**Hand-over after the switchgear customer visit: cable terminal**

The customer builds switchgear and fits out substations. Their electricians need a two-hole, long-barrel compression lug to end a 500 kcmil copper cable on a busbar or equipment pad. It is crimped once and never reused. They expect to take 50,000 a year.

**It must fit:**
- Conductor: class B stranded copper, 253 mm², 20.7 mm across.
- Crimping tool: die index 87, which closes on a round barrel 27 mm outside. Crews make four crimps side by side, each needing 12 mm of straight barrel.
- Pad: NEMA two-hole, 1/2 in bolts (12.7 mm) at 44.45 mm centres in 14.3 mm holes. Bolts are tightened to 54 Nm.
- Washers: 34.9 mm across, lying flat at both bolts.

**Room:** at most 185 mm long and 45 mm wide, because cables of one phase land side by side. The busbar often runs on beneath the barrel, which then wears a 1 mm insulating sleeve.

**Duty:**
- 380 A continuous at 60 Hz, with the connection no hotter than 90 °C.
- A fault of 30 kA for one second, starting at 90 °C, without passing 250 °C.
- Mostly 600 V, with some terminations up to 35 kV. Spacing, insulation and stress control are the installer's, but nothing on our part may cut a sleeve.
- The one-minute pull-out proof for this cable size, 3,560 N along the cable. The conductor must not slip out and the lug must not part. This proves the joint; it is not a working load.

**Inspection:** their inspectors want to see, after crimping, that the conductor went fully home. They have had failures from half-inserted cables.

**Environment:** indoor switchgear and ventilated outdoor cabinets, with some condensation. Pads are copper, bare or plated. The contact surfaces must not tarnish in storage.

Processes and suppliers are open.

**Design reasoning**

## What the cable, the die and the pad already settle

Three neighbours fix much of this lug. The die wants a barrel 27 mm outside, the conductor needs a bore a little over 20.7 mm, and the pad sets two bolts at 44.45 mm. I am left with the wall, the shape between barrel and pad, and the lengths.

The hardest electrical case is the fault. Copper heated from 90 to 250 °C in one second, with no heat escaping, can carry about 143 A/mm². At 30 kA that asks for 30,000 / 143 = 210 mm² of copper. Only a short neck may have less, because it sheds heat into the copper on both sides. The continuous 380 A is mild beside it.

The mechanical case is the 3,560 N pull. It acts on the barrel's axis, while the bolts hold a flat tongue well below that axis, so the pull also bends the lug.

## One tube, pressed flat at one end

A barrel brazed to a flat bar would put a joint in the current path, and the brazing heat would have to be controlled on every piece. Milling from solid needs a block of 166 x 39.1 x 28.2 mm, about 1.6 kg of copper for a 0.3 kg part. I flatten one end of a tube instead. The copper runs unbroken from the crimp to the pad.

The material is annealed ETP copper. It conducts well, and it is soft enough to fold flat and to yield with the strands in the crimp. Aluminium can take only about 94 A/mm² in the same fault, so the 220 mm² of this tube would be good for only 21 kA.

The bore is 21.2 mm, 0.5 mm over the conductor, which leaves a 2.9 mm wall. The section is π x 24.1 x 2.9 = 220 mm². A looser bore costs copper quickly: at 22.2 mm the wall is 2.4 mm, and the section falls to about 185 mm², below the 210 needed.

Flattening decides the tongue. It is two walls thick, 5.8 mm, and 39.1 mm wide over its round folds, with the same 220 mm² as the tube. The flat between the folds is 33.3 mm wide.

## Keeping the barrel off the busbar

Pressed flat about its own axis, the tube's barrel would hang (27 − 5.8) / 2 = 10.6 mm below the tongue and foul a bar that runs on beneath it. Level with the tongue's underside, it would leave no room for the sleeve. So the tube is offset, and the barrel's underside sits 1.2 mm above the contact face. A 1 mm sleeve then clears the bar by 0.2 mm.

## Room for two wide washers

The holes are 14.3 mm, at 13.7 and 58.15 mm from the tip. Beyond the outer hole 6.55 mm of copper remains, slightly more than the tongue's thickness. The outer washer overhangs the tip by 3.75 mm. I accept that, because supporting it fully would lengthen the lug.

The inner washer sets the tongue's length of 79.5 mm. With the bolt 0.8 mm off centre in its hole, the washer reaches 58.15 + 17.45 + 0.8 = 76.4 mm. The usual 14.3 mm washer hole lets it shift 0.8 mm more on the bolt, to 76.4 + 0.8 = 77.2 mm. The blend into the ramp begins at 78.5 mm, which leaves 1.3 mm for washers made a little large.

At 54 Nm each bolt clamps with about 54 / (0.2 x 0.0127) = 21 kN. The outer washer bears on about 610 mm², after taking off the hole's rolled rim and the overhang. That gives 35 MPa, about half the yield of soft copper.

## The ramp and the sight hole

The ramp rises 22.4 mm in 32.4 mm, at nearly 35 degrees. A shorter, rounded shoulder would save length, but it needs a pin in the bore to hold its shape in the press. The brief has length to spare, so I take the die's plain straight run-out. Inside, the bore closes to a wedge, which stops the cable.

The inspectors need to see the strand ends there. A hole in the barrel would steal crimp length: four crimps and the mouth bevel take 49 of the 54.1 mm, and the remaining 5.1 mm is too short for a 7 mm opening. I put the hole at the top of the ramp. It is a half oval 13 mm wide and 7 mm along the slope, cut square to the ramp, so that a look straight in meets the upper half of the conductor's end.

This hole makes the narrowest section that carries the full current: 220 − 13 x 2.9 = 182 mm². That is below 210 mm², but the neck is only 7 mm long, and in one second heat spreads about 20 mm through copper. Whether that cools it enough is still to be calculated.

## The barrel and its mouth

The straight barrel is 54.1 mm long. A 1 mm bevel at 45 degrees opens the mouth to 23.2 mm and gathers the strands. That leaves 53.1 mm, or 13.3 mm for each crimp. The tip, the mouth's outside edge and the sight hole's outer rim are rounded to 0.5 mm, so that they do not cut a sleeve.

## Making 50,000 a year

Press tools suit this number, and each operation asks something of the shape.

- **Cut, offset and flatten:** one length of tube, two slight bends, round folds and a straight ramp.
- **Pierce:** both holes go through the two layers together. At 14.3 mm they are well over the 5.8 mm thickness. The punch rolls the top rim over to 18.5 mm across and 0.3 mm deep.
- **Open the sight hole:** one punch stroke square to the ramp, over a die slid in from the mouth. It comes after flattening, so that the press cannot distort the opening.
- **Bevel, tumble and tin:** a countersink forms the mouth, and tumbling rounds the cut edges. Tinning comes last, so that the cut edges are covered too. The sight hole lets the plating liquids drain from the closed end of the bore.

Nothing is bought in except the tube. Bolts, washers and sleeve are the installer's.

## On site

The electrician slips the sleeve over the cable, strips it, pushes the conductor in to the wedge and checks the sight hole. After lining the tongue up with the pad, he crimps from the ramp towards the mouth, looks again, dresses off any flash, shrinks the sleeve and bolts the lug down.

## Check against the brief

- **Conductor and die:** met; bore 21.2 mm, barrel 27 mm.
- **Four crimps of 12 mm:** met, 13.3 mm each.
- **Bolt pattern:** met, 14.3 mm holes at 44.45 mm.
- **Bolts at 54 Nm:** to be tested. The 35 MPa under the outer washer is an average, and a thin washer presses harder near the bolt.
- **Washers flat:** met by size, and to be tested on first pieces. The blend starts 1.3 mm beyond the farthest reach of a loose inner washer. A tongue 2 mm shorter would clear a washer centred on its bolt by only 0.1 mm, and a loose one could ride 0.7 mm onto the blend.
- **Length and width:** met, 166 and 39.1 mm against 185 and 45 mm allowed. The straight ramp is a choice of simple tooling over a shorter lug.
- **Sleeve over a continuing bar:** to be tested. The barrel's sleeve clears the bar by only 0.2 mm, crimping may bow the barrel, and crimp flash must be dressed off first. A sleeve that also covers the sight hole does not fit above the bar, because the gap closes along the ramp. The brief asks for a sleeve on the barrel only. If the customer wants the sight hole covered too, either the 1.2 mm step must grow or the bar must end short of the ramp.
- **380 A, 90 °C:** to be tested. The density is 2.1 A/mm² at the sight hole. Taken as a full-length conductor at 75 °C, the lug has about 16 microohms and loses 2.3 W. The strands and the pad share the current over much of that length, so I estimate 1.8 W for the lug in service.
- **30 kA for one second:** to be tested. The barrel, and the tongue short of its holes, carry 30,000 / 220 = 136 A/mm², within the 143. The sight hole section carries 30,000 / 182 = 165 A/mm², and the ramp's upper wall is only 2.4 mm thick square to its slope; both depend on heat flowing into the copper around them. Beside the inner bolt hole only 135 mm² remains, and the lug relies on the pad having taken part of the current by then. Before release, the one-second temperatures of ramp and tongue must be worked out with that sharing. If they pass 250 °C, the sight hole must be narrower, the ramp longer or the tongue wider at its holes.
- **Up to 35 kV:** to be tested with the installer's stress control. The cut edges at the tip, mouth and sight hole are rounded, but the crease between ramp and barrel is not.
- **Nothing that cuts a sleeve:** met for the lug as delivered. The cut edges under a sleeve are rounded to 0.5 mm, and the crease at the top of the ramp is blunt, at about 145 degrees.
- **Pull of 3,560 N:** not yet shown. Plain tension beside a bolt hole is only 3,560 / 135 = 26 MPa, but bending governs. The crimp's grip is to be tested. The tongue will bend: the pull acts 11.8 mm above its middle and gives about 220 MPa at its root, well past yield and about the tensile strength of soft copper. The offset that clears the busbar causes this. The strain in the bent tongue must be worked out, then proved by a pull; if it would tear, the tongue must be thicker, for instance with a copper strip pressed between its two walls, because the die, the cable and the sleeve leave the wall and the offset almost no room to change.
- **Seeing the conductor home:** met, if the inspector looks before a sleeve covers the sight hole.
- **Tarnish and condensation:** the tin protects the copper; storage life is to be tested. The sight hole is open, so in wet places the installer must seal it.

design.py (build123d, millimetres) builds the pieces and their assembly, and ends with product, the parts list, where each made piece names the folder of its shop programs. Its other words: order: each copy with the way it comes from, and how far; stands: false if it is held, hung or bolted down; mounted: what a wall, door or bench holds; yearly: how many are made in a year; spec: the ratings, loads, sizes and flows of such a product.

FILE: design.py
"""Two-hole long-barrel compression lug for 500 kcmil copper cable: one piece of tinned copper tube."""
import math

from build123d import *


# Tube: x runs from the tongue's tip to the mouth, z up from the contact face
LENGTH = 166
TUBE_D = 27  # for crimping die 87
WALL = 2.9
BORE_D = TUBE_D - 2 * WALL  # takes a 500 kcmil class B conductor, 20.7 across
MOUTH_D = BORE_D + 2  # a 45 degree bevel gathers the strands
STEP = 1.2  # the barrel clears the busbar, for crimp flash and a sleeve
AXIS_Z = STEP + TUBE_D / 2
HEIGHT = STEP + TUBE_D
EDGE_R = 0.5  # cut edges, as tumbled

# Tongue: the tube pressed shut, with a round fold along each edge
TONGUE_L = 79.5  # seats 1/2 in wide washers, 1-3/8 in across, even loose on their bolts
TONGUE_T = 2 * WALL
TONGUE_W = math.pi * BORE_D / 2 + 2 * WALL  # the same section of copper as the tube
SEAM = 0.05  # the two walls touch, and their joint is drawn as a slit

# Ramp from the tongue to the barrel
RAMP_L = 1.2 * TUBE_D
RAMP_ANGLE = math.atan2(HEIGHT - TONGUE_T, RAMP_L)
BARREL_X = TONGUE_L + RAMP_L
BLEND = 1  # to each side of the ramp's foot
FLAT_END = 2  # degrees of the barrel in which each flat side of the ramp ends, in place of a point

# NEMA two-hole pattern for 1/2 in bolts
HOLE_D = 14.3
HOLE_PITCH = 44.45
HOLE_END = 13.7
HOLE_XS = (HOLE_END, HOLE_END + HOLE_PITCH)
RIM_D, RIM_DEPTH = 18.5, 0.3

# Sight hole at the top of the ramp: a straight sill under a half-oval arch that faces the tongue
WINDOW_W, WINDOW_H = 13, 7
WINDOW_R = 1  # at the ends of the sill
SILL_DOWN = 9  # along the ramp from the barrel's crown
SILL_X = BARREL_X - SILL_DOWN * math.cos(RAMP_ANGLE)
SILL_Z = HEIGHT - SILL_DOWN * math.sin(RAMP_ANGLE)
WINDOW_PLACE = Location((SILL_X, 0, SILL_Z), (0, -math.degrees(RAMP_ANGLE), 0))
WINDOW_DEPTH = 2 * WALL


def flat_section(x, inset, share=0):
    """The tongue's outline at x, opened by that share of the way to the barrel's."""
    width, height = TONGUE_W + share * (TUBE_D - TONGUE_W), TONGUE_T + share * (TUBE_D - TONGUE_T)
    with BuildSketch(Plane.YZ.offset(x)) as outline, Locations((0, share * STEP + height / 2)):
        SlotOverall(width - 2 * inset, max(height - 2 * inset, SEAM))
    return outline.sketch.face()


def round_section(inset):
    """The barrel's outline, with one arc for each fold and each flat side of the tongue."""
    spans = [(-FLAT_END / 2, FLAT_END), (FLAT_END / 2, 180 - FLAT_END)]
    arcs = [CenterArc((0, AXIS_Z), TUBE_D / 2 - inset, side + start, size) for side in (90, 270) for start, size in spans]
    return Plane.YZ.offset(BARREL_X) * Face(Wire(arcs))


def flattened_end(inset):
    """Tongue and ramp as one solid: their outside, or, one wall further in, their hollow."""
    foot = [flat_section(TONGUE_L + (2 * t - 1) * BLEND, inset, t * t * BLEND / RAMP_L) for t in (0, 0.5, 1)]
    barrel = round_section(inset)
    with BuildPart() as end:
        extrude(foot[0], TONGUE_L - BLEND, dir=(-1, 0, 0))
        loft(foot)
        loft([foot[-1], barrel], ruled=True)
    return end.part


def window():
    """The sight hole's outline, about the middle of its sill."""
    with BuildSketch() as outline:
        Ellipse(WINDOW_H, WINDOW_W / 2)
        split(bisect_by=Plane.YZ)
        fillet(vertices().group_by(Axis.X)[0], WINDOW_R)
    return outline.sketch


def make_lug():
    outside, hollow, sight_hole = flattened_end(0), flattened_end(WALL), window()
    with BuildPart() as lug:
        # Tongue, ramp and barrel
        add(outside)
        with BuildSketch(Plane.YZ.offset(BARREL_X)), Locations((0, AXIS_Z)):
            Circle(TUBE_D / 2)
        extrude(amount=LENGTH - BARREL_X)
        tip, *_, mouth = edges().group_by(Axis.X)
        fillet(tip + mouth, EDGE_R)
        # The bore closes to a wedge that stops the cable
        add(hollow, mode=Mode.SUBTRACT)
        with Locations(Plane.YZ.offset(LENGTH)), Locations((0, AXIS_Z)):
            CounterSinkHole(BORE_D / 2, MOUTH_D / 2, LENGTH - BARREL_X, counter_sink_angle=90)
        # Bolt holes
        with Locations(*[(x, 0, TONGUE_T - RIM_DEPTH / 2) for x in HOLE_XS]):
            Cone(HOLE_D / 2, RIM_D / 2, RIM_DEPTH, mode=Mode.SUBTRACT)
            Hole(HOLE_D / 2)
        # Sight hole
        with BuildSketch(Plane(WINDOW_PLACE)):
            add(sight_hole)
        extrude(amount=WINDOW_DEPTH, both=True, mode=Mode.SUBTRACT)
        outer_rim = Wire.combine(edges(Select.NEW), tol=1e-3).sort_by(Axis.Z)[-1]
        fillet(outer_rim.edges(), EDGE_R)
    return lug.part


if __name__ == "__main__":
    assembly = Compound(children=[
        Location((0, 0, 0)) * make_lug(),  # Lug-1
    ])

product = {
    "name": "Two-hole long-barrel compression lug, 500 kcmil",
    "yearly": 50000,
    "pieces": {"Lug": {"folder": "lug", "material": "copper ETP", "finish": "tin"}},  # C11000 tube, bought annealed
    "order": [{"put": ["Lug-1"]}],
    "stands": False,
    "mounted": ["Lug-1"],  # bolted to the installer's busbar
    "spec": {"mates": [["Lug-1", "NEMA lug 2"]], "size": [LENGTH, TONGUE_W, HEIGHT], "grams": 304,
             "volts": 35000, "amps": 380, "hz": 60, "ka": 30, "watts_lost": 1.8,  # insulation and spacing are the installer's
             # The crimp's one-minute pull-out proof, no working load: the offset tongue may bend, but must not part
             "loads": [{"on": "Lug-1", "newtons": 3560, "way": [1, 0, 0], "at": [LENGTH, 0, AXIS_Z]}]},
}
